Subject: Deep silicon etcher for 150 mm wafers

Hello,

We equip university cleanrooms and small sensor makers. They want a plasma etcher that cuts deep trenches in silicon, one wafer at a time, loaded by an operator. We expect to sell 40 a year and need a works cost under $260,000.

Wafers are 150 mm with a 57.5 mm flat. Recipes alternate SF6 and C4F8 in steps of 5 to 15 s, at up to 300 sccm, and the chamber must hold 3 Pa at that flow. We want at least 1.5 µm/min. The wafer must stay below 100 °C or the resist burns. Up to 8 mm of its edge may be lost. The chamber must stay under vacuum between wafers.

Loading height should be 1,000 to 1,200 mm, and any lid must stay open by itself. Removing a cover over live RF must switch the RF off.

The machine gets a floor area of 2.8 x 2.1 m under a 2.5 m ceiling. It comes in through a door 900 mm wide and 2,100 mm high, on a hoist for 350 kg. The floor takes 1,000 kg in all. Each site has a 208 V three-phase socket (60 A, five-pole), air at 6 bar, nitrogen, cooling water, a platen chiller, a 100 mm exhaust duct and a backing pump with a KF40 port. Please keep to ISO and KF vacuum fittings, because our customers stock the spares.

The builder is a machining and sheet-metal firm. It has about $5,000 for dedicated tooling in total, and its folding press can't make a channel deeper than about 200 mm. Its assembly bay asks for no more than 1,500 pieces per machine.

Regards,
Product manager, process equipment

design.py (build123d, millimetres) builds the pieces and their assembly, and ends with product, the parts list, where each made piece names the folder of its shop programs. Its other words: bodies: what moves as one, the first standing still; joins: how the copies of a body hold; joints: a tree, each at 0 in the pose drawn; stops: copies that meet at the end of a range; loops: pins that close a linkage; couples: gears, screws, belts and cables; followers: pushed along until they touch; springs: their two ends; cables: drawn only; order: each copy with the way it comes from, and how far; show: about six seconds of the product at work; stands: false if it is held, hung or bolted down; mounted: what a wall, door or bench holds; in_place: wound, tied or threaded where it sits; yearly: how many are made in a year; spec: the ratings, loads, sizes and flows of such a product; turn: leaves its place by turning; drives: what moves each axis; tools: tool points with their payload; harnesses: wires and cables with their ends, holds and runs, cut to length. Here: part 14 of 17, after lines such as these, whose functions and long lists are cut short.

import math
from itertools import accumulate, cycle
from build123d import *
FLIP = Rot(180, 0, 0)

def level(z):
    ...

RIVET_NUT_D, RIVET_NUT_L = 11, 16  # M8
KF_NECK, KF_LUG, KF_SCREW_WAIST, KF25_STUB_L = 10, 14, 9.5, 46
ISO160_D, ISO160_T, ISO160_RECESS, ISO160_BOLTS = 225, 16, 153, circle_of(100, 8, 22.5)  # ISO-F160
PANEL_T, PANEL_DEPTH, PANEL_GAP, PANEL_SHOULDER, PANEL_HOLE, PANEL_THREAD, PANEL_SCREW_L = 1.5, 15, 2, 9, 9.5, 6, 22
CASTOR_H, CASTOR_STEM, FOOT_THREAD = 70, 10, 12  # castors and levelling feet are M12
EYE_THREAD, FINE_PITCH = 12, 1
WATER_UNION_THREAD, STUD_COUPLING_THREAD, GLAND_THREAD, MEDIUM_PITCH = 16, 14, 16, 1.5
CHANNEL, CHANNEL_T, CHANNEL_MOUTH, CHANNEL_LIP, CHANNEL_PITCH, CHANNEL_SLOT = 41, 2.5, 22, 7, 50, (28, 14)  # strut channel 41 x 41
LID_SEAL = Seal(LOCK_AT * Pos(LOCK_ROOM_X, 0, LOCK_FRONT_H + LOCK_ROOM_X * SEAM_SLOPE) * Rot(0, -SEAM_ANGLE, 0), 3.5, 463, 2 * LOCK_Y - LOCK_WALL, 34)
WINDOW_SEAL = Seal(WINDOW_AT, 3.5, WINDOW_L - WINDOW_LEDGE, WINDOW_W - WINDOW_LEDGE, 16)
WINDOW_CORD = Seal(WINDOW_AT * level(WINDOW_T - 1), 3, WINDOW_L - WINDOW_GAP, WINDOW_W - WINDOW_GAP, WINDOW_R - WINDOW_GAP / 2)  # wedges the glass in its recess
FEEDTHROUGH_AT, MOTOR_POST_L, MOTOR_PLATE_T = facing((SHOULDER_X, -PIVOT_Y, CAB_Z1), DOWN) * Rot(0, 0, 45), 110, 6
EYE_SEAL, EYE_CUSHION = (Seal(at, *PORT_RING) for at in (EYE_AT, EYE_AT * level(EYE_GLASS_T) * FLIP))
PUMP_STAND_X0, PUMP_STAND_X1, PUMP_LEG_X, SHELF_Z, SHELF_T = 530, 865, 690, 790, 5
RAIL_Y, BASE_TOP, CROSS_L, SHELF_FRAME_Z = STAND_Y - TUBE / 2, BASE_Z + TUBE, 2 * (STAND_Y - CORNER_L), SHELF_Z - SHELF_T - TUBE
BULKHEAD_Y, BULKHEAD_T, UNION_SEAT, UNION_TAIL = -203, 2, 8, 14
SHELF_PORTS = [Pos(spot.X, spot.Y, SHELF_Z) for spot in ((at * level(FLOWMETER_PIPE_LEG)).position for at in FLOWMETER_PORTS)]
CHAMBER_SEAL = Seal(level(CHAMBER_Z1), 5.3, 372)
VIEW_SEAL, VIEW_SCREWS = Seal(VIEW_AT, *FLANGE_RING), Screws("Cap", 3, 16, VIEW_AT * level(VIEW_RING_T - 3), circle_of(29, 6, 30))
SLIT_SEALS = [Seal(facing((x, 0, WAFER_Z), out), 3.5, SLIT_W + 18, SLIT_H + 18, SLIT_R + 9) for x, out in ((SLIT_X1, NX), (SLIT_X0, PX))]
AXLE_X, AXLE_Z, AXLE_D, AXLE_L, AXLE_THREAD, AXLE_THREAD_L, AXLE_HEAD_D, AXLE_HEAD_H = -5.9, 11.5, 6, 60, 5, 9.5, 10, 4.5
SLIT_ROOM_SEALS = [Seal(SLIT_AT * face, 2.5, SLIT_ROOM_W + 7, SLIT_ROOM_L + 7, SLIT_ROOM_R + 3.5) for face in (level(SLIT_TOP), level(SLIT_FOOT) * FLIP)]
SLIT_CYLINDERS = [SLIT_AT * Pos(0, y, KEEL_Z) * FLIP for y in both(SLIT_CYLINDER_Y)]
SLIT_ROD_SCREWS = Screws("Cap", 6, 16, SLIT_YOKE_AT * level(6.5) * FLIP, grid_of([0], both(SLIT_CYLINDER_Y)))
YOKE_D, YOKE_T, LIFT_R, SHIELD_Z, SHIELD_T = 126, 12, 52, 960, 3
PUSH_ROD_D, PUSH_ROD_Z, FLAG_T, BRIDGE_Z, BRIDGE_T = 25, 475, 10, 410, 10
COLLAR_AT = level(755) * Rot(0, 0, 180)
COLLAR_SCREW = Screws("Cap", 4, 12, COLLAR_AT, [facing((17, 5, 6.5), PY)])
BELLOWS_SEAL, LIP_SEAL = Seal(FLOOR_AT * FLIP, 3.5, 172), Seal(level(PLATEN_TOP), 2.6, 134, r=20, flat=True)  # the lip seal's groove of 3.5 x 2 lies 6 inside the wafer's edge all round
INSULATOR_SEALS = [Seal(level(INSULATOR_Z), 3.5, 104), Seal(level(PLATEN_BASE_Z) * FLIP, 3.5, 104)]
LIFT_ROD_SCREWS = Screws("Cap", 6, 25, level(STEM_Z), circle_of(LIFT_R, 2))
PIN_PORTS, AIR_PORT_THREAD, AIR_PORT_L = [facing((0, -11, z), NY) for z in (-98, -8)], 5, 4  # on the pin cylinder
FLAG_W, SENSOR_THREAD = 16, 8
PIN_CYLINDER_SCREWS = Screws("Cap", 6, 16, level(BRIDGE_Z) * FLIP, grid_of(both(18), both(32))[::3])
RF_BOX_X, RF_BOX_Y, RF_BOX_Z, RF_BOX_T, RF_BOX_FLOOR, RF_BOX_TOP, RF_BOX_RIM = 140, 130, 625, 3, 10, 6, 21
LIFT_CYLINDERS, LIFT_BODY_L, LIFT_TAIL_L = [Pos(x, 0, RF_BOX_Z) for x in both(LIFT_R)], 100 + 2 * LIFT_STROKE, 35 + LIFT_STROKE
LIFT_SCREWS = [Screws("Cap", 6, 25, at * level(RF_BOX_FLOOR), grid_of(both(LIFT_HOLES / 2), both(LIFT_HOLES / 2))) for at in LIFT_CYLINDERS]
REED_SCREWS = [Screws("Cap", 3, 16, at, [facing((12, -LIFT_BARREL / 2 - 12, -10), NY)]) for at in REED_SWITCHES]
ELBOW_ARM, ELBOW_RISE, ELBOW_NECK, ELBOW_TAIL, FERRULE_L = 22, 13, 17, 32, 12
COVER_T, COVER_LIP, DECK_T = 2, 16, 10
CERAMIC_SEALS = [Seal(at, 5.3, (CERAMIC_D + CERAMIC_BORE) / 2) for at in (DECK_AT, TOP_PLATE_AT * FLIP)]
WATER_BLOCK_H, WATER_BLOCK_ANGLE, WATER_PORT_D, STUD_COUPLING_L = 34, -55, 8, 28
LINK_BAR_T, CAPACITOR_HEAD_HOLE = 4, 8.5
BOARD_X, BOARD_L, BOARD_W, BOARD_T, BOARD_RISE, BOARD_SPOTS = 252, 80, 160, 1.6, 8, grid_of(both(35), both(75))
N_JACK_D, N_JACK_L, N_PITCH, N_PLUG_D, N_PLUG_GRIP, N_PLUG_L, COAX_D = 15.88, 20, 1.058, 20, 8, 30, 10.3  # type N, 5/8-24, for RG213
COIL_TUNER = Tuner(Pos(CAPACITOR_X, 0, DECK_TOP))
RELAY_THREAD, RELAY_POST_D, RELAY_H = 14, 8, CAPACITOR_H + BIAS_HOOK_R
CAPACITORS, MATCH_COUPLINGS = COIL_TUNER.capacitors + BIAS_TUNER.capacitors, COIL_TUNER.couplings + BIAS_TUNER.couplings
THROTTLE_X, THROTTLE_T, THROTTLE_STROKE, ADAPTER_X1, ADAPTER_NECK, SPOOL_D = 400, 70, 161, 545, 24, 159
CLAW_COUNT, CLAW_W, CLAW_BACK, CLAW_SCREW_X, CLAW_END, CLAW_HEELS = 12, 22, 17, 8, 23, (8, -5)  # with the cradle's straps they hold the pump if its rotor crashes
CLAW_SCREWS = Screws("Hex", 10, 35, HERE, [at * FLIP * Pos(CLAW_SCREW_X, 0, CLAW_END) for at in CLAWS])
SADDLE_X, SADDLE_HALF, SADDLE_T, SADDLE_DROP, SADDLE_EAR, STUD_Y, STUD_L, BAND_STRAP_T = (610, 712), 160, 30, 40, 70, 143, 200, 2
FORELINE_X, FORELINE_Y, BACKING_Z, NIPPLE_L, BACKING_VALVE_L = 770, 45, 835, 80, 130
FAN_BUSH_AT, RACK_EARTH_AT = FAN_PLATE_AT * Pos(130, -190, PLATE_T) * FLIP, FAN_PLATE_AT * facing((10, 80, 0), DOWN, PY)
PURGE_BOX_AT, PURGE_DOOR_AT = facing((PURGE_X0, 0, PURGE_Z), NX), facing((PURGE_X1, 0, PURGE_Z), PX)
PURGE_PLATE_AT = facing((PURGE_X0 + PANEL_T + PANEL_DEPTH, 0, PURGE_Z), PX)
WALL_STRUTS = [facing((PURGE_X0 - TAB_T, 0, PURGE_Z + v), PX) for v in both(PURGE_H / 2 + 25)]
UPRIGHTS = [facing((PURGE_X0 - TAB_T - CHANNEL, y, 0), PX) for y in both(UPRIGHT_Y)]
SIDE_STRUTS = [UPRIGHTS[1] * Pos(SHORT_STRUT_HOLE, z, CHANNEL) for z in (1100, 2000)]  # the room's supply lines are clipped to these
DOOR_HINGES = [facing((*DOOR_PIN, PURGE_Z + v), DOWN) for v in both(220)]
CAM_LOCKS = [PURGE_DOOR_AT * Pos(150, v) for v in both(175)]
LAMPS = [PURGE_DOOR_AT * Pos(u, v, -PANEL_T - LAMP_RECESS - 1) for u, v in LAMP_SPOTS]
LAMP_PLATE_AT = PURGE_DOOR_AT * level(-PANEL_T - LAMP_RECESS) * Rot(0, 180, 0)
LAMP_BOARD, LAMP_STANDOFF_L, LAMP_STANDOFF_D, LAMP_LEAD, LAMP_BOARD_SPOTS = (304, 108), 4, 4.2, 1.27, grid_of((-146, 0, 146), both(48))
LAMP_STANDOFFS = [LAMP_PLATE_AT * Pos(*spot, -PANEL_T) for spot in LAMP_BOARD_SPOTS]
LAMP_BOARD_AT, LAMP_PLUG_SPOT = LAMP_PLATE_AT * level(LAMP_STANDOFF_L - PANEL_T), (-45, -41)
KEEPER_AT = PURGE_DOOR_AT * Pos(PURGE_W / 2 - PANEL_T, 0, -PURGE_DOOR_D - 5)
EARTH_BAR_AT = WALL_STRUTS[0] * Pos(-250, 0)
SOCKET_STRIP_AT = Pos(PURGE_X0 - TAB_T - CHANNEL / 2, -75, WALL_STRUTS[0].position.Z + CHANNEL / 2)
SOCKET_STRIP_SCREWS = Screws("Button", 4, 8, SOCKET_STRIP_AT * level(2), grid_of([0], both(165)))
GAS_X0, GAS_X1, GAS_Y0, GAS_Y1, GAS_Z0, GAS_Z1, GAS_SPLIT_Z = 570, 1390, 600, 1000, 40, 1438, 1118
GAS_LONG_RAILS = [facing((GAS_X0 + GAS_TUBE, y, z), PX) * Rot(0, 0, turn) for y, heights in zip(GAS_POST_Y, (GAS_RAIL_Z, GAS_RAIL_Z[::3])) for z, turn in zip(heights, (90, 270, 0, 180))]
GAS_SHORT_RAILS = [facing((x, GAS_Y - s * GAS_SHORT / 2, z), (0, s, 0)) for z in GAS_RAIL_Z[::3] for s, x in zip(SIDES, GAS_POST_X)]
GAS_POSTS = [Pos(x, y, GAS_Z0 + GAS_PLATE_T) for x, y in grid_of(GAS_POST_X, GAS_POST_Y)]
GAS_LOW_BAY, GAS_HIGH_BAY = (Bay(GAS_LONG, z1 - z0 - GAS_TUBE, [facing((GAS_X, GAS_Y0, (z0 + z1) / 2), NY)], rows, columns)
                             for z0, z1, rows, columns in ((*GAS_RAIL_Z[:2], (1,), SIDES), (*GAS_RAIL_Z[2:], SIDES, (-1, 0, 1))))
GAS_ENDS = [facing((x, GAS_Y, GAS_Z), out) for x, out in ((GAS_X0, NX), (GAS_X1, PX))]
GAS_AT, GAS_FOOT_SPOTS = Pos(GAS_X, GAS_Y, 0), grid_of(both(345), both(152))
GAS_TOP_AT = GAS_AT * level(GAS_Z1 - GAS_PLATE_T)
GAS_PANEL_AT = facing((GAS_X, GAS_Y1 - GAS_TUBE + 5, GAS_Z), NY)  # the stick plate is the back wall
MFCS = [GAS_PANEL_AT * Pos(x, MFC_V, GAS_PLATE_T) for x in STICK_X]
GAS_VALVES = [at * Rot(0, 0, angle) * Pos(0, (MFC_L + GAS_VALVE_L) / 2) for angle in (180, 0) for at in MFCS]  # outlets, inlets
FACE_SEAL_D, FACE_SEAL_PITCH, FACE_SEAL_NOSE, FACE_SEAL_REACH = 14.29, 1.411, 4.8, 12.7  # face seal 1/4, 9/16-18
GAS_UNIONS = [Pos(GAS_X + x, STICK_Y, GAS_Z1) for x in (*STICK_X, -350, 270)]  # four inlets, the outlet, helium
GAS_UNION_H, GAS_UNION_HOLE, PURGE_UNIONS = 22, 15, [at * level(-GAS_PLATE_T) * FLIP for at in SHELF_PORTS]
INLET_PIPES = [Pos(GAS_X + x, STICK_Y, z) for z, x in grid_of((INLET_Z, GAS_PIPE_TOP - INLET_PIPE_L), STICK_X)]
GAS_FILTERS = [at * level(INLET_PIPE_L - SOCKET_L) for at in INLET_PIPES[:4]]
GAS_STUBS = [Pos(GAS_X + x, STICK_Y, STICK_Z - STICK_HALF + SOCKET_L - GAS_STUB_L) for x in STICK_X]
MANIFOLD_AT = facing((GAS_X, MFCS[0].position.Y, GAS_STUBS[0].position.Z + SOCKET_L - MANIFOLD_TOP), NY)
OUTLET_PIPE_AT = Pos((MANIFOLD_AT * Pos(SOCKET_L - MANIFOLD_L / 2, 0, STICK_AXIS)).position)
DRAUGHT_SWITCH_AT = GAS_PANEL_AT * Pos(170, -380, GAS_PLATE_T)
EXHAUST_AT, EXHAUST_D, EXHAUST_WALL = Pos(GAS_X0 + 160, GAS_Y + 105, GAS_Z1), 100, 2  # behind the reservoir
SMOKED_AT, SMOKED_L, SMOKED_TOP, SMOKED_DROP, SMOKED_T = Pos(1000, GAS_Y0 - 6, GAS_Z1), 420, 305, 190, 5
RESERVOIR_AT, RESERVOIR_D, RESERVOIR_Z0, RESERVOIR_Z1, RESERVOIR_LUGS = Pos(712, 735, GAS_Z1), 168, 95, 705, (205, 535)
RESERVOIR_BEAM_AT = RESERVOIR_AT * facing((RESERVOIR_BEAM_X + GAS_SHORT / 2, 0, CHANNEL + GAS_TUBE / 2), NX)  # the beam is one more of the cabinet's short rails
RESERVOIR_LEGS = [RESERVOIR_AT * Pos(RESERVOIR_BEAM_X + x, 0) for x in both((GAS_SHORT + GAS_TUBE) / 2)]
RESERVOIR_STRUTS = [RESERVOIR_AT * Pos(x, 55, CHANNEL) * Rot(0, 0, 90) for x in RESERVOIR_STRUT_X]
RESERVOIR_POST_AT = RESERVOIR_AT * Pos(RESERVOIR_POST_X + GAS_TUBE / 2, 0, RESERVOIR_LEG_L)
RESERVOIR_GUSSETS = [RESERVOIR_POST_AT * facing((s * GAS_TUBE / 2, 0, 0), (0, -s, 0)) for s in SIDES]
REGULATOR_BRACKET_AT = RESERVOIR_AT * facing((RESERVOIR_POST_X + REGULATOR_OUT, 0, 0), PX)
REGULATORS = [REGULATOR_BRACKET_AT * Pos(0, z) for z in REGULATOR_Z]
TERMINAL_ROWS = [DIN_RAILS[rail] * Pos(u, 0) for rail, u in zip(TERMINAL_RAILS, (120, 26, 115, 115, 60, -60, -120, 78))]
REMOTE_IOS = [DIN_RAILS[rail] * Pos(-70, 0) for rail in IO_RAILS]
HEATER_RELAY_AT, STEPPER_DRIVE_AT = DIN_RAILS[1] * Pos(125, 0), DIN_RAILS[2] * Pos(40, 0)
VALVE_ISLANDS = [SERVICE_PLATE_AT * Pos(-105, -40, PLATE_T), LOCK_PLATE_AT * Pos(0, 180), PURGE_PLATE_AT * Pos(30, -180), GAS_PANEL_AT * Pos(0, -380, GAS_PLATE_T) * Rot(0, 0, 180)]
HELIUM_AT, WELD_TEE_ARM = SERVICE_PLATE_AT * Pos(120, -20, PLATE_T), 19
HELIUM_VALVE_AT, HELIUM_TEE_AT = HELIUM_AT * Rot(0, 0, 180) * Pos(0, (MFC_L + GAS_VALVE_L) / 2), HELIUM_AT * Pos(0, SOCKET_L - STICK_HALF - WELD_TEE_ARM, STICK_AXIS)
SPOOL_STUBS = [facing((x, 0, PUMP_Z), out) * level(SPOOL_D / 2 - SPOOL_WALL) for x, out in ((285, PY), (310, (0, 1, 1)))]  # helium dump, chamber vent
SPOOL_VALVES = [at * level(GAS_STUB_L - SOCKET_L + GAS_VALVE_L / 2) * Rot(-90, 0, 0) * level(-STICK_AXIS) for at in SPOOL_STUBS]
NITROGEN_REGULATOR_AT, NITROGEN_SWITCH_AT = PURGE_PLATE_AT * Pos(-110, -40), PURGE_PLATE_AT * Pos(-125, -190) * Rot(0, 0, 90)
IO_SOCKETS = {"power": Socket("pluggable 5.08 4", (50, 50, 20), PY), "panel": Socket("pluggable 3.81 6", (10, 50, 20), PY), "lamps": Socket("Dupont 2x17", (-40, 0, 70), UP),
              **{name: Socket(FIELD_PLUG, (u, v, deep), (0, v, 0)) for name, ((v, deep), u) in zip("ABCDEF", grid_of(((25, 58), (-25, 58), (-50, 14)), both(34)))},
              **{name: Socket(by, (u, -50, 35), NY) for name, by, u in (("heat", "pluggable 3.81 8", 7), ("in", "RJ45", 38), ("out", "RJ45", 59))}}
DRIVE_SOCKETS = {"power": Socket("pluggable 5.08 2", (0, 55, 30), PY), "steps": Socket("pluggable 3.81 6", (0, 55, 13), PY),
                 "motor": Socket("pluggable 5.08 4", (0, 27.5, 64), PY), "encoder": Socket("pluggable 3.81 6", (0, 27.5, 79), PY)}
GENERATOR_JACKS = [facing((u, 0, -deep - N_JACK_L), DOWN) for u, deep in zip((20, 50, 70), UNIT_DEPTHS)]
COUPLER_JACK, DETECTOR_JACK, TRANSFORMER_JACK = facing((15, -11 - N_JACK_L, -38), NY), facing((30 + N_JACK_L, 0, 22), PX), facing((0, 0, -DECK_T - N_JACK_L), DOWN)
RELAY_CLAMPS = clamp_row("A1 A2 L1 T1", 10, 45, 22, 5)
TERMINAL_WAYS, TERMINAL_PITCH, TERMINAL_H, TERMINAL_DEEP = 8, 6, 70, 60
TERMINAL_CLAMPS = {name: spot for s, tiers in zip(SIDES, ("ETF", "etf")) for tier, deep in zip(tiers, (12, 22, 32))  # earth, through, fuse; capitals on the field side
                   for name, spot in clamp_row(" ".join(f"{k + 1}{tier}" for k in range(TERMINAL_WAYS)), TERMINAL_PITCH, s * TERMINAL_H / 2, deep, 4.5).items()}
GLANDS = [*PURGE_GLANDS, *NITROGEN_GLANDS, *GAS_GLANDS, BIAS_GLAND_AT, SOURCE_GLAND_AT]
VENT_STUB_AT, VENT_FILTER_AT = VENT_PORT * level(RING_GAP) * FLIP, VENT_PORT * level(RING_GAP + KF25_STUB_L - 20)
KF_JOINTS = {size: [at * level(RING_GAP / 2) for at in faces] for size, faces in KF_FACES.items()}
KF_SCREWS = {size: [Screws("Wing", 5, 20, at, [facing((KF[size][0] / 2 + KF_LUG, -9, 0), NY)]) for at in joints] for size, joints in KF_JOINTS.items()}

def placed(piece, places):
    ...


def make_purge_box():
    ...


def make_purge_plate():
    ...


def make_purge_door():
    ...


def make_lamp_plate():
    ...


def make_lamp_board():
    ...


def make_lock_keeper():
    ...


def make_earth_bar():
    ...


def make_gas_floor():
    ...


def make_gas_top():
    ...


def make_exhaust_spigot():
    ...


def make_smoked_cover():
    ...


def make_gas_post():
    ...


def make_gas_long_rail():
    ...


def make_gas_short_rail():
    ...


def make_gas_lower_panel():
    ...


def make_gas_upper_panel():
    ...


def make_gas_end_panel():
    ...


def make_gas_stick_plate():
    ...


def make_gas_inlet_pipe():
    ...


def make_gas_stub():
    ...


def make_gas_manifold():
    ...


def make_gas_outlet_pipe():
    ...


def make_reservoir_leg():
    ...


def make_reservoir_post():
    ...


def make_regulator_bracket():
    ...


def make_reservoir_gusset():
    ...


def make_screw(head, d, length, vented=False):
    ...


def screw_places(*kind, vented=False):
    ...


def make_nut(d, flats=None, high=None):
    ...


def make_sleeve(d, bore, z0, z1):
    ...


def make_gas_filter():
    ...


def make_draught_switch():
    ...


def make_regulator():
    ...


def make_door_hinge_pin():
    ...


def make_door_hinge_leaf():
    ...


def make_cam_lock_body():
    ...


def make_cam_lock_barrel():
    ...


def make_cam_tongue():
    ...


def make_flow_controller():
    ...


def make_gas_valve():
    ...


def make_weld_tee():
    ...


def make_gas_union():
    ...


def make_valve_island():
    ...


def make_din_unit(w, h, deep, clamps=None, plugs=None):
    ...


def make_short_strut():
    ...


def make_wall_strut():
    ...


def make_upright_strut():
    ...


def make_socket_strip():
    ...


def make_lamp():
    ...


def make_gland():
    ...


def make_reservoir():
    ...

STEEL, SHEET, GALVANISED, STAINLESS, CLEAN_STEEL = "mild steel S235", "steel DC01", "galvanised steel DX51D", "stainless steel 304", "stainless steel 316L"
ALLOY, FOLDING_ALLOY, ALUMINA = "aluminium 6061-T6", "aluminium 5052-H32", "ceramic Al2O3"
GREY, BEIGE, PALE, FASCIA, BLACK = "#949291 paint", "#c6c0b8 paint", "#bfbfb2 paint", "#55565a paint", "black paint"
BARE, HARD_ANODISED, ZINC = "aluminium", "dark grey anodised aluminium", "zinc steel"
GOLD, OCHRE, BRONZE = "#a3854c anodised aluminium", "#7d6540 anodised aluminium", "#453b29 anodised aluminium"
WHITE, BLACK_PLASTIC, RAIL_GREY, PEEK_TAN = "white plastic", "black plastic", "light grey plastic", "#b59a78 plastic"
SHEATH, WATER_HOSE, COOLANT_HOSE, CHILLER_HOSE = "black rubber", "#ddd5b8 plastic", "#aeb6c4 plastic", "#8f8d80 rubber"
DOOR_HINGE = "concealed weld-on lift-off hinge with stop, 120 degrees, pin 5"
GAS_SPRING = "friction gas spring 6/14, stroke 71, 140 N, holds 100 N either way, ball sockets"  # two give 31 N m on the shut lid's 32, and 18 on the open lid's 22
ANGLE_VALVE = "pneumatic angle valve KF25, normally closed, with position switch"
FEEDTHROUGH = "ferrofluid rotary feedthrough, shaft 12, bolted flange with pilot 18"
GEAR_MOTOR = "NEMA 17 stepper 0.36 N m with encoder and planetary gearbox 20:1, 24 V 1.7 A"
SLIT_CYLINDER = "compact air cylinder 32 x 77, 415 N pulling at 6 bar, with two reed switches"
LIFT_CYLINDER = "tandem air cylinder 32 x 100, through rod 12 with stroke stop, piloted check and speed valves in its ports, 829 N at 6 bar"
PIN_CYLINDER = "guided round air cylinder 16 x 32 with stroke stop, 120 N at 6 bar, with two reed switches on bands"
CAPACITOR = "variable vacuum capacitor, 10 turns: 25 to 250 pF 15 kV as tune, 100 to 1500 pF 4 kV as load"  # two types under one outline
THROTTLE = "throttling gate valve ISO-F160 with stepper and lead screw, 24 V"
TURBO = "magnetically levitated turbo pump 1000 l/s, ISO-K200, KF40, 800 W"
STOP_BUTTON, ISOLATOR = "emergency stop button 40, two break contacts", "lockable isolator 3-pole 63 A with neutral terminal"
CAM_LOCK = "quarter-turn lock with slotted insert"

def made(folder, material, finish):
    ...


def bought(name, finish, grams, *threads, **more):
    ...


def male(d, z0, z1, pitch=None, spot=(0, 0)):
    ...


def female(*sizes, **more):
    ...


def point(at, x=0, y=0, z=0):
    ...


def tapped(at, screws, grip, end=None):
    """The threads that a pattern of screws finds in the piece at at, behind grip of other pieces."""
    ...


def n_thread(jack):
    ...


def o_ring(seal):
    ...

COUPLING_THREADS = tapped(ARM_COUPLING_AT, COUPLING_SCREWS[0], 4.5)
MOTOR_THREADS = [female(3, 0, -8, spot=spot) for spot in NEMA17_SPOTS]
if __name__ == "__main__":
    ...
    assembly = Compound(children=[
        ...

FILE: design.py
        *placed(make_din_unit(TERMINAL_WAYS * TERMINAL_PITCH, TERMINAL_H, TERMINAL_DEEP, TERMINAL_CLAMPS), TERMINAL_ROWS),  # Terminal row
        *placed(make_din_unit(140, 100, 70, plugs=IO_SOCKETS), REMOTE_IOS),  # Remote IO
        HEATER_RELAY_AT * make_din_unit(45, 90, 100, RELAY_CLAMPS),  # Heater relay-1
        STEPPER_DRIVE_AT * make_din_unit(35, 110, 85, plugs=DRIVE_SOCKETS),  # Stepper drive-1
        *placed(make_valve_island(), VALVE_ISLANDS),  # Valve island
        PURGE_BOX_AT * make_purge_box(),  # Purge box-1
        PURGE_PLATE_AT * make_purge_plate(),  # Purge plate-1

        PURGE_DOOR_AT * make_purge_door(),  # Purge door-1
        LAMP_PLATE_AT * make_lamp_plate(),  # Lamp plate-1
        LAMP_BOARD_AT * make_lamp_board(),  # Lamp board-1
        *placed(make_sleeve(LAMP_STANDOFF_D, 3, 0, LAMP_STANDOFF_L), LAMP_STANDOFFS),  # Lamp standoff
        KEEPER_AT * make_lock_keeper(),  # Lock keeper-1
        *placed(make_earth_bar(), [EARTH_BAR_AT, RACK_EARTH_AT]),  # Earth bar
        *placed(make_door_hinge_pin(), DOOR_HINGES),  # Door hinge pin
        *placed(make_door_hinge_leaf(), DOOR_HINGES),  # Door hinge leaf
        *placed(make_cam_lock_body(), CAM_LOCKS),  # Cam lock body
        *placed(make_cam_lock_barrel(), CAM_LOCKS),  # Cam lock barrel
        *placed(make_nut(20, 24, 3), [at * level(-PANEL_T) * FLIP for at in CAM_LOCKS]),  # Cam lock nut
        *placed(make_cam_tongue(), CAM_LOCKS),  # Cam tongue
        *placed(make_lamp(), LAMPS),  # Lamp
        *placed(make_gland(), GLANDS),  # Gland
        *placed(make_wall_strut(), WALL_STRUTS),  # Wall strut
        *placed(make_upright_strut(), UPRIGHTS),  # Upright strut
        *placed(make_short_strut(), SIDE_STRUTS + RESERVOIR_STRUTS),  # Short strut
        SOCKET_STRIP_AT * make_socket_strip(),  # Socket strip-1
        GAS_AT * level(GAS_Z0) * make_gas_floor(),  # Gas floor-1
        GAS_TOP_AT * make_gas_top(),  # Gas top-1
        EXHAUST_AT * make_exhaust_spigot(),  # Exhaust spigot-1
        SMOKED_AT * make_smoked_cover(),  # Smoked cover-1
        *placed(make_gas_post(), GAS_POSTS),  # Gas post
        *placed(make_gas_long_rail(), GAS_LONG_RAILS),  # Gas long rail
        *placed(make_gas_short_rail(), [*GAS_SHORT_RAILS, RESERVOIR_BEAM_AT]),  # Gas short rail
        GAS_LOW_BAY.places[0] * make_gas_lower_panel(),  # Gas lower panel-1
        GAS_HIGH_BAY.places[0] * make_gas_upper_panel(),  # Gas upper panel-1
        *placed(make_gas_end_panel(), GAS_ENDS),  # Gas end panel
        GAS_PANEL_AT * make_gas_stick_plate(),  # Gas stick plate-1
        *placed(make_flow_controller(), MFCS),  # Flow controller
        HELIUM_AT * make_flow_controller(),  # Helium controller-1
        *placed(make_gas_valve(), [*GAS_VALVES, HELIUM_VALVE_AT, *SPOOL_VALVES]),  # Gas valve
        HELIUM_TEE_AT * make_weld_tee(),  # Helium tee-1
        RESERVOIR_AT * make_reservoir(),  # Reservoir-1
        *placed(make_gas_inlet_pipe(), INLET_PIPES),  # Gas inlet pipe
        *placed(make_gas_filter(), [*GAS_FILTERS, VENT_FILTER_AT]),  # Gas filter
        *placed(make_gas_stub(), GAS_STUBS + SPOOL_STUBS),  # Gas stub
        MANIFOLD_AT * make_gas_manifold(),  # Gas manifold-1
        OUTLET_PIPE_AT * make_gas_outlet_pipe(),  # Gas outlet pipe-1
        *placed(make_gas_union(), GAS_UNIONS + PURGE_UNIONS),  # Gas union
        *placed(make_nut(FACE_SEAL_D, 19, 4), GAS_UNIONS + [at * level(-SHELF_T) * FLIP for at in SHELF_PORTS]),  # Gas union nut
        DRAUGHT_SWITCH_AT * make_draught_switch(),  # Draught switch-1
        *placed(make_reservoir_leg(), RESERVOIR_LEGS),  # Reservoir leg
        RESERVOIR_POST_AT * make_reservoir_post(),  # Reservoir post-1
        REGULATOR_BRACKET_AT * make_regulator_bracket(),  # Regulator bracket-1
        *placed(make_reservoir_gusset(), RESERVOIR_GUSSETS),  # Reservoir gusset
        *placed(make_regulator(), [*REGULATORS, NITROGEN_REGULATOR_AT]),  # Regulator
        *placed(make_screw("Button", 3, 5), screw_places("Button", 3, 5)),  # Button screw M3x5
        *placed(make_screw("Button", 4, 8), screw_places("Button", 4, 8)),  # Button screw M4x8
        *placed(make_screw("Button", 5, 10), screw_places("Button", 5, 10)),  # Button screw M5x10
        *placed(make_screw("Button", 6, 10), screw_places("Button", 6, 10)),  # Button screw M6x10
        *placed(make_screw("Cap", 3, 8), screw_places("Cap", 3, 8)),  # Cap screw M3x8
        *placed(make_screw("Cap", 3, 12), screw_places("Cap", 3, 12)),  # Cap screw M3x12
        *placed(make_screw("Cap", 3, 16), screw_places("Cap", 3, 16)),  # Cap screw M3x16
        *placed(make_screw("Cap", 4, 12), screw_places("Cap", 4, 12)),  # Cap screw M4x12
        *placed(make_screw("Cap", 4, 25), screw_places("Cap", 4, 25)),  # Cap screw M4x25
        *placed(make_screw("Cap", 5, 110), screw_places("Cap", 5, 110)),  # Cap screw M5x110
        *placed(make_screw("Cap", 6, 16), screw_places("Cap", 6, 16)),  # Cap screw M6x16
        *placed(make_screw("Cap", 6, 25), screw_places("Cap", 6, 25)),  # Cap screw M6x25
        *placed(make_screw("Cap", 6, 35), screw_places("Cap", 6, 35)),  # Cap screw M6x35
        *placed(make_screw("Hex", 8, 20), screw_places("Hex", 8, 20)),  # Hex screw M8x20
        *placed(make_screw("Hex", 10, 35), screw_places("Hex", 10, 35)),  # Hex screw M10x35
        *placed(make_screw("Shoulder", 6, 27), screw_places("Shoulder", 6, 27)),  # Shoulder screw M6x27
        *placed(make_screw("Panel", 6, 22), screw_places("Panel", 6, 22)),  # Panel screw M6x22
        *placed(make_screw("Set", 4, 8), screw_places("Set", 4, 8)),  # Set screw M4x8
        *placed(make_screw("Wing", 5, 20), screw_places("Wing", 5, 20)),  # Wing screw M5x20
        *placed(make_screw("Cap", 5, 40, vented=True), screw_places("Cap", 5, 40, vented=True)),  # Cap screw M5x40 vented
        *placed(make_screw("Button", 5, 12, vented=True), screw_places("Button", 5, 12, vented=True)),  # Button screw M5x12 vented
    ])

product = {
    "name": "ICP deep silicon etcher",
    "yearly": 40,
    "pieces": {
        # Lock cabinet
        "Cabinet floor": made("cabinet_floor", STEEL, GREY),
        "Cabinet top": made("cabinet_top", STEEL, GREY),
        "Wide post": made("wide_post", STEEL, GREY),
        "Narrow post": made("narrow_post", STEEL, GREY),
        "Cabinet side rail": made("cabinet_side_rail", STEEL, GREY),
        "Cabinet end rail": made("cabinet_end_rail", STEEL, GREY),
        "Castor spacer": made("castor_spacer", STEEL, GREY),
        "Panel tab": made("panel_tab", STEEL, GREY),
        "Cabinet side panel": made("cabinet_side_panel", SHEET, BEIGE),
        "Cabinet front panel": made("cabinet_front_panel", SHEET, BEIGE),
        "Cabinet back panel": made("cabinet_back_panel", SHEET, GREY),
        "Lock control plate": made("lock_control_plate", GALVANISED, ZINC),
        "Floor bracket": made("floor_bracket", STEEL, ZINC),
        "Floor plate": made("floor_plate", STEEL, ZINC),
        "Strut angle": bought("angle fitting 45 x 45 x 5 for strut channel", ZINC, 120),
        "Rivet nut": bought("knurled rivet nut M8, flush", ZINC, 5, female(8, 5, RIVET_NUT_L)),
        "Castor": bought("low machine castor 50 x 40, stem M12, 150 kg", ZINC, 510, male(12, 0, CASTOR_STEM)),
        "Levelling foot": bought("levelling foot 52, M12 x 100", "stainless", 180, male(12, 28, 122)),
        # Load lock
        "Lock body": made("lock_body", ALLOY, BARE),
        "Lock lid": made("lock_lid", ALLOY, BARE),
        "Lid window": made("lid_window", "borosilicate glass 3.3", "clear"),
        "Window cushion": made("window_cushion", "PTFE", WHITE),
        "Lid handle": made("lid_handle", ALLOY, BARE),
        "Lid hinge foot": made("lid_hinge_foot", "steel C45", "blackened steel"),
        "Lid hinge leaf": made("lid_hinge_leaf", "steel C45", "blackened steel"),
        "Hinge pin": bought("shoulder screw 6 x 25, M5", "blackened steel", 9, male(5, -3, -12.5)),
        "Ball stud": bought(GAS_SPRING, ZINC, 6, male(6, 0, -10)),
        "Gas spring tube": bought(GAS_SPRING, "stainless", 70),
        "Gas spring rod": bought(GAS_SPRING, "chrome", 35),
        "Lid switch": bought("magnetic interlock switch 24 V", BLACK_PLASTIC, 25),
        "Lid seal": o_ring(LID_SEAL),
        "Window seal": o_ring(WINDOW_SEAL),
        "Window cord": o_ring(WINDOW_CORD),
        "Lid magnet": {"bought": "MAGNET 6x3"},
        "Lock port": bought("KF25 weld stub, aluminium", BARE, 28, material=ALLOY),
        "Wide-range gauge": bought("Pirani and cold cathode gauge KF25, 24 V 2 W", OCHRE, 700),
        "Roughing outlet": bought("KF25 bulkhead nipple", "stainless", 240),
        "Angle valve body": bought(ANGLE_VALVE, BARE, 330),
        "Angle valve actuator": bought(ANGLE_VALVE, BLACK_PLASTIC, 270),
        # Transfer arm
        "Drive arm": made("drive_arm", ALLOY, BARE),
        "Forearm": made("forearm", ALLOY, BARE),
        "Arm gear": made("arm_gear", STAINLESS, "stainless"),
        "Pivot pin": made("pivot_pin", STAINLESS, "stainless"),
        "Elbow drum": made("elbow_drum", STAINLESS, "stainless"),
        "Fixed drum": made("fixed_drum", STAINLESS, "stainless"),
        "Band eccentric": made("band_eccentric", STAINLESS, "stainless"),
        "Idler shaft": made("idler_shaft", STAINLESS, "stainless"),
        "Wrist": made("wrist", ALLOY, BARE),
        "Blade": made("blade", ALLOY, BARE),
        "Motor plate": made("motor_plate", ALLOY, BARE),
        "Bearing spacer": made("bearing_spacer", STAINLESS, "stainless"),
        "Bearing washer": made("bearing_washer", STAINLESS, "stainless"),
        "Arm stop": made("arm_stop", "PEEK", PEEK_TAN),
        "Home flag": made("home_flag", STEEL, "blackened steel"),
        "Sensor bracket": made("sensor_bracket", STAINLESS, "stainless"),
        "Position sensor": bought("inductive sensor M8, flush, 2 mm on all metals, PNP 24 V, with lead", "nickel", 12, male(SENSOR_THREAD, 0, 35, FINE_PITCH)),
        "Sensor nut": bought("thin panel nut M8x1, hexagon 13, 4 thick, brass", "nickel", 3, female(SENSOR_THREAD, 0, 4, FINE_PITCH)),
        "Sensor window": made("sensor_window", "quartz glass", "clear"),
        "Sensor holder": made("sensor_holder", ALLOY, BARE),
        "Port seal": o_ring(EYE_SEAL),
        "Wafer sensor": bought("photoelectric sensor M12, diffuse, 100 mm, PNP 24 V, with lead", "nickel", 30, male(12, 0, 42, 1)),
        "Panel nut M12x1": bought("thin panel nut M12x1, hexagon 15, 3 thick, brass", "nickel", 2, female(12, 0, 3, FINE_PITCH)),
        "Bearing inner ring": {"bought": "BEARING 6801"},  # in stainless, with vacuum grease
        "Bearing outer ring": {"bought": "BEARING 6801"},
        "Band": bought("endless drive band 5 x 0.05, hard-rolled stainless 301", "stainless", 0.7, material="spring steel", flexible=True),
        "Feedthrough housing": bought(FEEDTHROUGH, "stainless", 750),
        "Feedthrough shaft": bought(FEEDTHROUGH, "stainless", 230),
        "Motor post": bought("hexagon standoff M6 x 110, male and female", "stainless", 76, male(6, 0, -20), female(6, MOTOR_POST_L, MOTOR_POST_L - 12)),
        "Arm coupling": bought("clamping beam coupling 28 x 36, bores 12 and 8, 8 N m", BARE, 45, *COUPLING_THREADS),
        "Gear motor case": bought(GEAR_MOTOR, BLACK, 520, *MOTOR_THREADS),
        "Gear motor shaft": bought(GEAR_MOTOR, "steel", 30),
        "Wafer": bought("silicon wafer 150", "#555a66 paint", 28, material="crystal silicon", prop=True),
        # Process stand and pump stand
        "Corner block": made("corner_block", STEEL, GREY),
        "Base rail": made("base_rail", STEEL, GREY),
        "Crush tube": made("crush_tube", STEEL, GREY),
        "Foot boss": made("foot_boss", STEEL, GREY),
        "Cross rail": made("cross_rail", STEEL, GREY),
        "Column": made("column", STEEL, GREY),
        "Tube cap": made("tube_cap", STEEL, GREY),
        "Column tie": made("column_tie", STEEL, GREY),
        "Stand arm": made("stand_arm", STEEL, GREY),
        "Gusset": made("gusset", STEEL, GREY),
        "Castor pad": made("castor_pad", STEEL, GREY),
        "Hood": made("hood", SHEET, GREY),
        "Hood side": made("hood_side", SHEET, GREY),
        "Hood top": made("hood_top", SHEET, GREY),
        "Hood door": made("hood_door", SHEET, GREY),
        "Service plate": made("service_plate", GALVANISED, ZINC),
        "Bulkhead plate": made("bulkhead_plate", STAINLESS, "stainless"),
        "Water pipe": made("water_pipe", STAINLESS, "stainless"),
        "Pipe stay": made("pipe_stay", STAINLESS, "stainless"),
        "Pump rail": made("pump_rail", STEEL, GREY),
        "Pump leg": made("pump_leg", STEEL, GREY),
        "Pump shelf": made("pump_shelf", STEEL, GREY),
        "Pump plate": made("pump_plate", SHEET, GREY),
        "Purge pipe": made("purge_pipe", CLEAN_STEEL, "stainless"),
        "Flowmeter pipe": made("flowmeter_pipe", CLEAN_STEEL, "stainless"),
        "Anchor stud": {"bought": f"ROD M12x{BASE_TOP + 25}"},
        "Water union": bought("bulkhead tube union 12, M16 x 1.5", "stainless", 70, male(16, 0, -14, 1.5)),
        "Union nut": bought("bulkhead nut M16 x 1.5", "stainless", 7, female(16, 0, 5, 1.5)),
        "Blow-out tee": bought("bulkhead tube tee 12, M16 x 1.5, with shut-off and check valve for 6 mm air tube", "stainless", 190, male(WATER_UNION_THREAD, 0, -UNION_TAIL, MEDIUM_PITCH)),
        "Quick coupling": bought("self-sealing bulkhead water coupling, tube 12, M16 x 1.5", "stainless", 120, male(16, 0, 16, 1.5)),
        "Flowmeter": bought("purge flowmeter with needle valve", BLACK_PLASTIC, 300),
        "Water valve": bought("3/2 solenoid water valve G1/4, 24 V 8 W", BLACK_PLASTIC, 450),
        "Water tee": bought("compression tee for 10 mm tube, with standpipe, PP", WHITE, 26, material="PP"),
        "Flow switch": bought("thermal flow switch G1/4 for water and gas, adjustable, contact 24 V", "brass", 320),
        "Purge valve": bought("pneumatic bellows valve 6.35, normally closed", "stainless", 420),
        "Hose coupling": bought("self-sealing hose coupling plug DN 7", "stainless", 130),
        "Hood grommet": bought("oval rubber grommet 90 x 40", SHEATH, 9, material="rubber EPDM"),
        "Cable bush": bought("push-in nylon cable bush for a 16 hole", BLACK, 1, material="PA6"),
        # Chamber
        "Chamber": made("chamber", ALLOY, BARE),
        "Liner": made("liner", ALLOY, HARD_ANODISED),
        "Viewport glass": made("viewport_glass", "quartz glass", "clear"),
        "Viewport ring": made("viewport_ring", ALLOY, BARE),
        "Viewport filter": bought("shielding window 47 x 2: UV-blocking polycarbonate, opaque under 390 nm, with copper mesh and contact rim", "clear", 5, material="PC"),
        "Near guard": made("near_guard", SHEET, GREY),
        "Far guard": made("far_guard", SHEET, GREY),
        "Chamber seal": o_ring(CHAMBER_SEAL),
        "Flange seal": o_ring(VIEW_SEAL),
        "Heater": bought("screw-in cartridge heater 10 x 100, 208 V 150 W, with thermocouple and cut-out", "stainless", 60, male(12, 0, -10)),
        # Slit valve
        "Slit housing": made("slit_housing", ALLOY, BARE),
        "Slit lid": made("slit_lid", ALLOY, BARE),
        "Slit room seal": o_ring(SLIT_ROOM_SEALS[0]),
        "Gate pad": made("gate_pad", "PEEK", PEEK_TAN),
        "Slit gate": made("slit_gate", ALLOY, HARD_ANODISED),
        "Gate seal": made("gate_seal", "rubber FKM", "black rubber"),
        "Gate carrier": made("gate_carrier", ALLOY, BARE),
        "Gate axle": bought("shoulder screw 6 x 60, M5, stainless, vented", "stainless", 17, male(AXLE_THREAD, 0, -AXLE_THREAD_L)),
        "Gate roller": made("gate_roller", "PEEK", PEEK_TAN),
        "Ramp roller": made("ramp_roller", "PEEK", PEEK_TAN),
        "Gate spring": made("gate_spring", STAINLESS, "stainless"),
        "Slit stem": made("slit_stem", CLEAN_STEEL, "stainless"),
        "Slit bush": made("slit_bush", "PEEK", PEEK_TAN),
        "Slit keel": made("slit_keel", CLEAN_STEEL, "stainless"),
        "Slit bellows": made("slit_bellows", CLEAN_STEEL, "stainless"),
        "Slit end ring": made("slit_end_ring", CLEAN_STEEL, "stainless"),
        "Slit yoke": made("slit_yoke", CLEAN_STEEL, "stainless"),
        "Slit cylinder": bought(SLIT_CYLINDER, BARE, 380),
        "Slit cylinder rod": bought(SLIT_CYLINDER, "chrome", 110, tapped(SLIT_CYLINDERS[1], SLIT_ROD_SCREWS, 5.5)[0]),
        "Slit cover": made("slit_cover", SHEET, BLACK),
        "Slit cover back": made("slit_cover_back", SHEET, BLACK),
        "Speed valve": bought("panel speed controller with pilot check valve, for 4 mm air tube", BLACK_PLASTIC, 35, male(12, -PANEL_T, 6, FINE_PITCH)),
        "Slit seal": o_ring(SLIT_SEALS[0]),
        "Gauge elbow": bought("elbow KF40, legs 76 and 56", "stainless", 310),
        "Gauge port clamp": bought("split bulkhead clamp KF40", BARE, 41),
        "Reducer": bought("conical nipple KF40 to KF25", "stainless", 110),
        "Gauge cross": bought("reducing cross KF25 to KF16", "stainless", 180),
        "Pressure switch": bought("vacuum switch KF16, 24 V", "stainless", 190),
        "Chamber gauge": bought("cold cathode gauge KF16, 24 V 2 W", "#b3362b plastic", 700),
        "Manometer port": bought("KF16 long weld stub", "stainless", 100, material=STAINLESS),
        "Manometer": bought("heated capacitance manometer 13 Pa, KF16, 24 V 12 W", "#b9bcbc paint", 1100),
        "KF16 ring": bought("centring ring KF16 with FKM O-ring", "stainless", 7),
        "KF25 ring": bought("centring ring KF25 with FKM O-ring", "stainless", 11),
        "KF40 ring": bought("centring ring KF40 with FKM O-ring", "stainless", 18),
        "KF16 jaw": bought("hinged clamp KF16", BARE, 18, *tapped(KF_JOINTS[16][0], KF_SCREWS[16][0], KF_SCREW_WAIST, 18)),
        "KF25 jaw": bought("hinged clamp KF25", BARE, 25, *tapped(KF_JOINTS[25][0], KF_SCREWS[25][0], KF_SCREW_WAIST, 18)),
        "KF40 jaw": bought("hinged clamp KF40", BARE, 34, *tapped(KF_JOINTS[40][0], KF_SCREWS[40][0], KF_SCREW_WAIST, 18)),
        # Lower electrode
        "Platen": made("platen", ALLOY, HARD_ANODISED),
        "Platen base": made("platen_base", ALLOY, BARE),
        "Feed tube": made("feed_tube", ALLOY, BARE),
        "RF rod": made("rf_rod", "brass C360", "silver"),
        "Insulator": made("insulator", ALUMINA, WHITE),
        "Screw bush": made("screw_bush", ALUMINA, WHITE),
        "Feed spacer": made("feed_spacer", "PTFE", WHITE),
        "Stem liner": made("stem_liner", "PTFE", WHITE),
        "Stem flange": made("stem_flange", CLEAN_STEEL, "stainless"),
        "Stem": made("stem", CLEAN_STEEL, "stainless"),
        "Lift yoke": made("lift_yoke", CLEAN_STEEL, "stainless"),
        "Lift bellows": made("lift_bellows", CLEAN_STEEL, "stainless"),
        "Bellows flange": made("bellows_flange", CLEAN_STEEL, "stainless"),
        "Stem bush": made("stem_bush", "PEEK", PEEK_TAN),
        "Shield": made("shield", ALLOY, HARD_ANODISED),
        "Cover ring": made("cover_ring", ALUMINA, WHITE),
        "Clamp ring": made("clamp_ring", ALUMINA, WHITE),
        "Clamp post": made("clamp_post", ALLOY, HARD_ANODISED),
        "Pin cup": made("pin_cup", CLEAN_STEEL, "stainless"),
        "Pin spider": made("pin_spider", CLEAN_STEEL, "stainless"),
        "Pin spindle": made("pin_spindle", CLEAN_STEEL, "stainless"),
        "Lift pin": made("lift_pin", ALUMINA, WHITE),
        "Pin bellows": made("pin_bellows", CLEAN_STEEL, "stainless"),
        "Pin cap": made("pin_cap", CLEAN_STEEL, "stainless"),
        "Lift end ring": made("lift_end_ring", CLEAN_STEEL, "stainless"),
        "Pin end ring": made("pin_end_ring", CLEAN_STEEL, "stainless"),
        "Spindle bush": made("spindle_bush", "PEEK", PEEK_TAN),
        "Push rod": made("push_rod", "phenolic laminate", "#4a2c20 plastic"),
        "Pin throttle": bought("meter-out banjo speed controller M5, low speed, for 4 mm air tube", "nickel", 7, male(AIR_PORT_THREAD, 0, -AIR_PORT_L)),
        "Hanger": made("hanger", STAINLESS, "stainless"),
        "Pin bridge": made("pin_bridge", ALLOY, BARE),
        "Rod collar": bought("clamping shaft collar 25", "stainless", 100, *tapped(COLLAR_AT, COLLAR_SCREW, 5.5)),
        "Bellows seal": o_ring(BELLOWS_SEAL),
        "Lip seal": bought("FKM wafer lip seal 134 with flat, foot 3.6, soft lip", "black rubber", 3.5, material="rubber FKM"),
        "Insulator seal": o_ring(INSULATOR_SEALS[0]),

        "Lift cylinder": bought(LIFT_CYLINDER, BARE, 620, *tapped(LIFT_CYLINDERS[0], LIFT_SCREWS[0], RF_BOX_FLOOR), *(tapped(LIFT_CYLINDERS[0], screws, 12)[0] for screws in REED_SCREWS[::2])),
        "Lift rod": bought(LIFT_CYLINDER, "chrome", 600, tapped(LIFT_CYLINDERS[1], LIFT_ROD_SCREWS, YOKE_T)[0]),
        "Pin cylinder": bought(PIN_CYLINDER, "stainless", 480, *tapped(level(BRIDGE_Z), PIN_CYLINDER_SCREWS, BRIDGE_T),
                               *(female(AIR_PORT_THREAD, 0, 0) | {"from": point(at), "to": point(at, z=-AIR_PORT_L - 1)} for at in PIN_PORTS)),
        "Pin cylinder rod": bought(PIN_CYLINDER, "chrome", 330, male(6, PUSH_ROD_Z - BRIDGE_Z, PUSH_ROD_Z + 12 - BRIDGE_Z)),
        "Reed switch": bought("cylinder reed switch 24 V", BLACK_PLASTIC, 25),
        # RF box
        "RF box wall": made("rf_box_wall", FOLDING_ALLOY, BRONZE),
        "RF box side": made("rf_box_side", FOLDING_ALLOY, BRONZE),
        "RF box floor": made("rf_box_floor", ALLOY, BRONZE),
        "RF box top": made("rf_box_top", ALLOY, BRONZE),
        "RF box frame": made("rf_box_frame", FOLDING_ALLOY, GOLD),
        "RF box cover": made("rf_box_cover", FOLDING_ALLOY, GOLD),
        "RF window": bought("RF shielding window, copper mesh laminated in polycarbonate, silver busbar edge, 60 dB", "clear", 190, material="PC"),
        "RF bush": made("rf_bush", "PTFE", WHITE),
        "Tube elbow": bought("compression union elbow for 8 mm tube", "stainless", 40),
        "Bulkhead elbow": bought("bulkhead elbow for 8 mm tube, M16 x 1.5", "stainless", 65, male(WATER_UNION_THREAD, 0, -ELBOW_NECK, MEDIUM_PITCH)),
        # Plasma source
        "Source ring": made("source_ring", ALLOY, BARE),
        "Ceramic cylinder": made("ceramic_cylinder", ALUMINA, WHITE),
        "Source deck": made("source_deck", ALLOY, BARE),
        "Source roof": made("source_roof", ALLOY, BARE),
        "Source pillar": made("source_pillar", ALLOY, BARE),
        "Cover post": made("cover_post", ALLOY, BARE),
        "Coil": made("coil", "copper", "silver"),
        "Coil comb": made("coil_comb", "PTFE", WHITE),
        "Coil nipple": made("coil_nipple", "copper", "silver"),
        "Top plate": made("top_plate", ALLOY, BARE),
        "Top spring": made("top_spring", STAINLESS, "stainless"),
        "RF gasket": bought("RF gasket ring 327, knitted wire on hollow silicone, 3.2 high when free", "nickel", 9, material="silicone"),  # earths the top plate; drawn as squeezed
        "Waterway lid": made("waterway_lid", ALLOY, BARE),
        "Showerhead": made("showerhead", ALLOY, HARD_ANODISED),
        "Top cap": made("top_cap", "PTFE", WHITE),
        "Water block": made("water_block", "PEEK", PEEK_TAN),
        "Near cover": made("near_cover", FOLDING_ALLOY, GREY),
        "Far cover": made("far_cover", FOLDING_ALLOY, GREY),
        "Corner cover": made("corner_cover", FOLDING_ALLOY, GREY),
        "Nose cover": made("nose_cover", FOLDING_ALLOY, GREY),
        "Ceramic seal": o_ring(CERAMIC_SEALS[0]),
        "Gas inlet": bought("gas feedthrough elbow, bolted flange 36 to face seal 1/4, 316L", "stainless", 150),
        "Stud coupling": bought("long male stud coupling M14 x 1.5 with captive seal, for tube 10", "stainless", 60, male(STUD_COUPLING_THREAD, 0, -STUD_COUPLING_L, MEDIUM_PITCH)),
        "Water elbow": bought("adjustable standpipe elbow, tube 10", "stainless", 60),
        "Cover switch": bought("plunger interlock switch V3, 24 V, travel 2, two make contacts, JST XH socket", BLACK_PLASTIC, 10),
        "Terminal box": bought("die-cast junction box with lid thermostat, Pt100 and plug", BARE, 220),
        # Matching networks
        "Match side": made("match_side", FOLDING_ALLOY, GREY),
        "Match lid": made("match_lid", FOLDING_ALLOY, GREY),
        "Match back": made("match_back", FOLDING_ALLOY, GREY),
        "Capacitor wall": made("capacitor_wall", "G10 laminate", "#a9b58a plastic"),
        "Motor wall": made("motor_wall", ALLOY, BARE),
        "Link bar": made("link_bar", "copper", "silver"),
        "Feed strap": made("feed_strap", "copper", "silver"),
        "Coil earth strap": made("coil_earth_strap", "copper", "silver"),
        "Load earth strap": made("load_earth_strap", "copper", "silver"),
        "Match board": made("match_board", "FR4", "green plastic"),
        "Capacitor body": bought(CAPACITOR, "copper", 750, *tapped(CAPACITORS[0], COIL_TUNER.capacitor_screws[0], LINK_BAR_T), female(6, 0, 10)),
        "Capacitor shaft": bought(CAPACITOR, "stainless", 25),
        "Match coupling": bought("insulating clamp coupling 28 x 36, bores 6 and 8", WHITE, 30, *COUPLING_THREADS),
        "Board standoff": bought("hexagon standoff M3 x 8, male and female", "brass", 2, male(3, 0, -6), female(3, BOARD_RISE, 2)),
        "Fan": bought("fan 60 x 15, 24 V 2 W", BLACK_PLASTIC, 45),
        "RF coupler": bought("phase and magnitude detector 13.56 MHz 1 kW, N jack", BARE, 350, n_thread(COUPLER_JACK)),
        "Bias base": made("bias_base", ALLOY, BARE),
        "Bias housing": made("bias_housing", FOLDING_ALLOY, OCHRE),
        "LF cover": made("lf_cover", FOLDING_ALLOY, OCHRE),
        "Bias coil": made("bias_coil", "copper", "silver"),
        "RF relay": bought("vacuum changeover relay 5 kV 12 A at 13.56 MHz, coil 24 V, stem M14 x 1.5, solder terminals", WHITE, 85, male(RELAY_THREAD, 0, -DECK_T)),
        "Bias detector": bought("phase and magnitude detector 13.56 MHz 300 W, N jack", BARE, 180, n_thread(DETECTOR_JACK)),
        "LF transformer": bought("ferrite matching transformer with blocking capacitor, 380 kHz 300 W, 50 to 800 ohm, N jack", BARE, 900, n_thread(TRANSFORMER_JACK)),
        # Pump line
        "Spool flange": made("spool_flange", STAINLESS, "stainless"),
        "Spool tube": made("spool_tube", STAINLESS, "stainless"),
        "Pump adapter": made("pump_adapter", STAINLESS, "stainless"),
        "Plain claw": bought("ISO-K claw with hole for M10", "stainless", 45),
        "Tapped claw": bought("ISO-K claw tapped M10", "stainless", 75, female(CLAW_SCREWS.d, CLAW_HEELS[1], CLAW_END, spot=(CLAW_SCREW_X, 0))),
        "Pump saddle": made("pump_saddle", ALLOY, BARE),
        "Pump strap": made("pump_strap", STAINLESS, "stainless"),
        "Throttle body": bought(THROTTLE, BARE, 15500, *(female(10, z, abs(z - 18), spot=spot) for z in (0, THROTTLE_T) for spot in ISO160_BOLTS)),
        "Throttle gate": bought(THROTTLE, "stainless", 2500),
        "ISO160 ring": bought("centring ring ISO160 with FKM O-ring", BARE, 60),
        "ISO200 ring": bought("centring ring ISO200 with FKM O-ring and outer support ring 240", BARE, 145),
        "Adapter stud": {"bought": "ROD M10x42"},
        "Nut M10": {"bought": "ISO4032 M10"},
        "Cradle stud": {"bought": f"ROD M12x{STUD_L}"},
        "Nut M12": {"bought": "ISO4032 M12"},
        "Channel nut": bought("channel nut M8 for strut 41", ZINC, 35, female(8, 0, 8)),
        "Turbo case": bought(TURBO, "stainless", 27000),
        "Turbo rotor": bought(TURBO, BARE, 5000),
        "Foreline bellows": bought(f"bellows nipple KF40 x {NIPPLE_L}", "stainless", 160),
        "Backing valve": bought("pneumatic inline valve KF40, normally closed, with position switch", BARE, 1200),
        "Foreline elbow": bought("elbow KF40", "stainless", 260),
        "Foreline": made("foreline", STAINLESS, "stainless"),
        "Heating tape": bought("silicone heating tape 25 x 1.5, 120 V 60 W, with thermostat, thermal fuse and cold end", "#b5583f rubber", 140, material="silicone"),
        "KF25 stub": bought("KF25 weld stub, 304", "stainless", 75, material=STAINLESS),
        "Foreline flange": bought("KF40 weld flange, 304", "stainless", 70, material=STAINLESS),
        "Foreline stay": made("foreline_stay", STAINLESS, "stainless"),
        # Operator stand
        "Operator post": made("operator_post", STEEL, BEIGE),
        "Post shelf": made("post_shelf", SHEET, BEIGE),
        "Post plug": bought("snap-in hole plug 22", BLACK_PLASTIC, 2, material="PA6"),
        "Monitor": bought("15 inch flat monitor 25 W", "#b4b2ac plastic", 3500),
        "Keyboard": bought("keyboard", "#3a3a3c plastic", 700),
        "Printer": bought("log printer 40 W", "#a9a59a plastic", 6000),
        # Electronics rack
        "Rack floor": made("rack_floor", STEEL, GREY),
        "Rack front post": made("rack_front_post", STEEL, GREY),
        "Rack back post": made("rack_back_post", STEEL, GREY),
        "Rack side rail": made("rack_side_rail", STEEL, GREY),
        "Rack end rail": made("rack_end_rail", STEEL, GREY),
        "Rack strip": made("rack_strip", STEEL, GREY),
        "Rack runner": made("rack_runner", STEEL, GREY),
        "Rack side panel": made("rack_side_panel", SHEET, BEIGE),
        "Rack latch": bought("slotted screw latch M6 with square escutcheon 26", "chrome", 35, male(PANEL_THREAD, -PANEL_DEPTH, -PANEL_SCREW_L)),
        "Rack back panel": made("rack_back_panel", SHEET, BEIGE),
        "Rack cap": made("rack_cap", SHEET, BEIGE),
        "Fan plate": made("fan_plate", STEEL, GREY),
        "Rack fan": bought("axial fan 120 x 38, 24 V 7 W, with guard", BLACK_PLASTIC, 260),
        "Mains gland": bought("snap-in cable gland for an M50 hole in 4 mm, clamps 27 to 35", BLACK_PLASTIC, 110, material="PA6"),
        "Mains plug": bought("mains plug IEC 60309, 5-pole 60 A 208 V", "#1d4f9c plastic", 750),
        "Tie mount": bought("push-in fir-tree cable tie mount for a 4.5 hole, heat-stabilised", BLACK_PLASTIC, 1, material="PA6"),
        "Wiring duct": bought("slotted wiring duct 40 x 40 x 300, with cover and two push rivets", RAIL_GREY, 110, material="PVC"),
        "N plug": bought("crimp plug type N, 50 ohm, for RG213", "nickel", 35, female(N_JACK_D, -N_PLUG_GRIP, 0, N_PITCH)),
        "Tape plug": bought("moulded plug NEMA 5-15P of the heating tape's cord", BLACK_PLASTIC, 25),
        "Clinch nut": {"bought": "CLINCH M5"},
        "Mains panel": made("mains_panel", FOLDING_ALLOY, BEIGE),
        "Coil generator": bought("RF generator 13.56 MHz 1000 W, 208 V 10 A, 5 U", FASCIA, 32000, n_thread(GENERATOR_JACKS[0])),
        "Bias generator": bought("RF generator 13.56 MHz 300 W, 208 V 4 A, 3 U", FASCIA, 16000, n_thread(GENERATOR_JACKS[1])),
        "LF generator": bought("pulsed generator 380 kHz 300 W, 208 V 4 A, 3 U", FASCIA, 18000, n_thread(GENERATOR_JACKS[2])),
        "Turbo controller": bought("turbo pump controller 208 V 800 W, 3 U", FASCIA, 10000),
        "Pressure controller": bought("adaptive pressure controller 208 V 100 W, 2 U", FASCIA, 4000),
        "Computer": bought("industrial computer 208 V 250 W, 4 U, ports and two outlets in front", FASCIA, 13000),
        "Controller": bought("programmable controller with I/O cards and hard-wired interlock relay, 24 V 60 W, 6 U", FASCIA, 8000),
        "Stop button": bought(STOP_BUTTON, "#c0281e plastic", 40),
        "Stop contacts": bought(STOP_BUTTON, BLACK_PLASTIC, 40),
        "Isolator handle": bought(ISOLATOR, "#c0281e plastic", 70),
        "Isolator": bought(ISOLATOR, BLACK_PLASTIC, 260),
        "Top-hat rail": bought("top-hat rail 35 x 7.5 x 320", ZINC, 100),
        "Breaker": bought("circuit breaker 3-pole C20 400 V, twin terminals, rail clip", RAIL_GREY, 330),
        "Contactor": bought("contactor 3-pole 50 A, coil 24 V, with mirror contact, rail clip", RAIL_GREY, 450),
        "Safety relay": bought("two-channel safety relay 24 V, rail clip", "yellow plastic", 190),
        "Power supply": bought("power supply 208 V to 24 V 20 A, rail clip", BARE, 900),
        "Terminal row": bought("terminal block 4 mm2 500 V, eight ways of three tiers (fuse 5 x 20, through 28 A, earth), plug-in bridges, rail clip", RAIL_GREY, 240),
        "Remote IO": bought("remote I/O station 24 V 10 W, coded plugs, short-circuit-proof outputs, rail clip", RAIL_GREY, 420),
        "Heater relay": bought("solid-state relay 208 V 10 A on its heat sink, rail clip", BLACK_PLASTIC, 280),
        "Stepper drive": bought("stepper drive 24 V 2 A, rail clip", BLACK_PLASTIC, 220),
        "Valve island": bought("island of eight 5/2 solenoid valves, 24 V 1 W each", BLACK_PLASTIC, 850),
        # Purge panel
        "Purge box": made("purge_box", SHEET, PALE),
        "Purge plate": made("purge_plate", SHEET, PALE),
        "Purge door": made("purge_door", SHEET, PALE),
        "Lamp plate": made("lamp_plate", SHEET, PALE),
        "Lamp board": made("lamp_board", "FR4", "green plastic"),
        "Lamp standoff": {"bought": f"STANDOFF M3x{LAMP_STANDOFF_L}"},
        "Lock keeper": made("lock_keeper", SHEET, PALE),
        "Earth bar": made("earth_bar", "copper", "copper"),
        "Door hinge pin": bought(DOOR_HINGE, PALE, 45, material=STEEL),
        "Door hinge leaf": bought(DOOR_HINGE, PALE, 25, material=STEEL),
        "Cam lock body": bought(CAM_LOCK, "chrome", 50, male(20, 0, -16, 1.5)),
        "Cam lock barrel": bought(CAM_LOCK, BLACK, 25, female(4, -25, -17)),
        "Cam lock nut": bought("thin panel nut M20x1.5, hexagon 24, 3 thick, brass", "brass", 4.5, female(20, 0, 3, 1.5)),
        "Cam tongue": bought("tongue 33 for a quarter-turn lock", ZINC, 10),
        "Lamp": {"bought": "LED 5", "finish": "#27301f plastic"},
        "Gland": {"bought": "GLAND M16"},
        "Wall strut": bought("slotted strut channel 41 x 41 x 650", ZINC, 1600, *tapped(WALL_STRUTS[0], SOCKET_STRIP_SCREWS, 2, 2 + CHANNEL_T)),
        "Upright strut": bought("slotted strut channel 41 x 41 x 2200", ZINC, 5400),
        "Short strut": bought("slotted strut channel 41 x 41 x 240", ZINC, 590),
        "Socket strip": bought("socket strip, seven outlets, 120 V 15 A", "#d6d2c4 plastic", 700),
        # Gas cabinet
        "Gas floor": made("gas_floor", STEEL, GREY),
        "Gas top": made("gas_top", STEEL, GREY),
        "Exhaust spigot": made("exhaust_spigot", STEEL, GREY),
        "Smoked cover": made("smoked_cover", "acrylic", "#3d372f smoked clear plastic"),
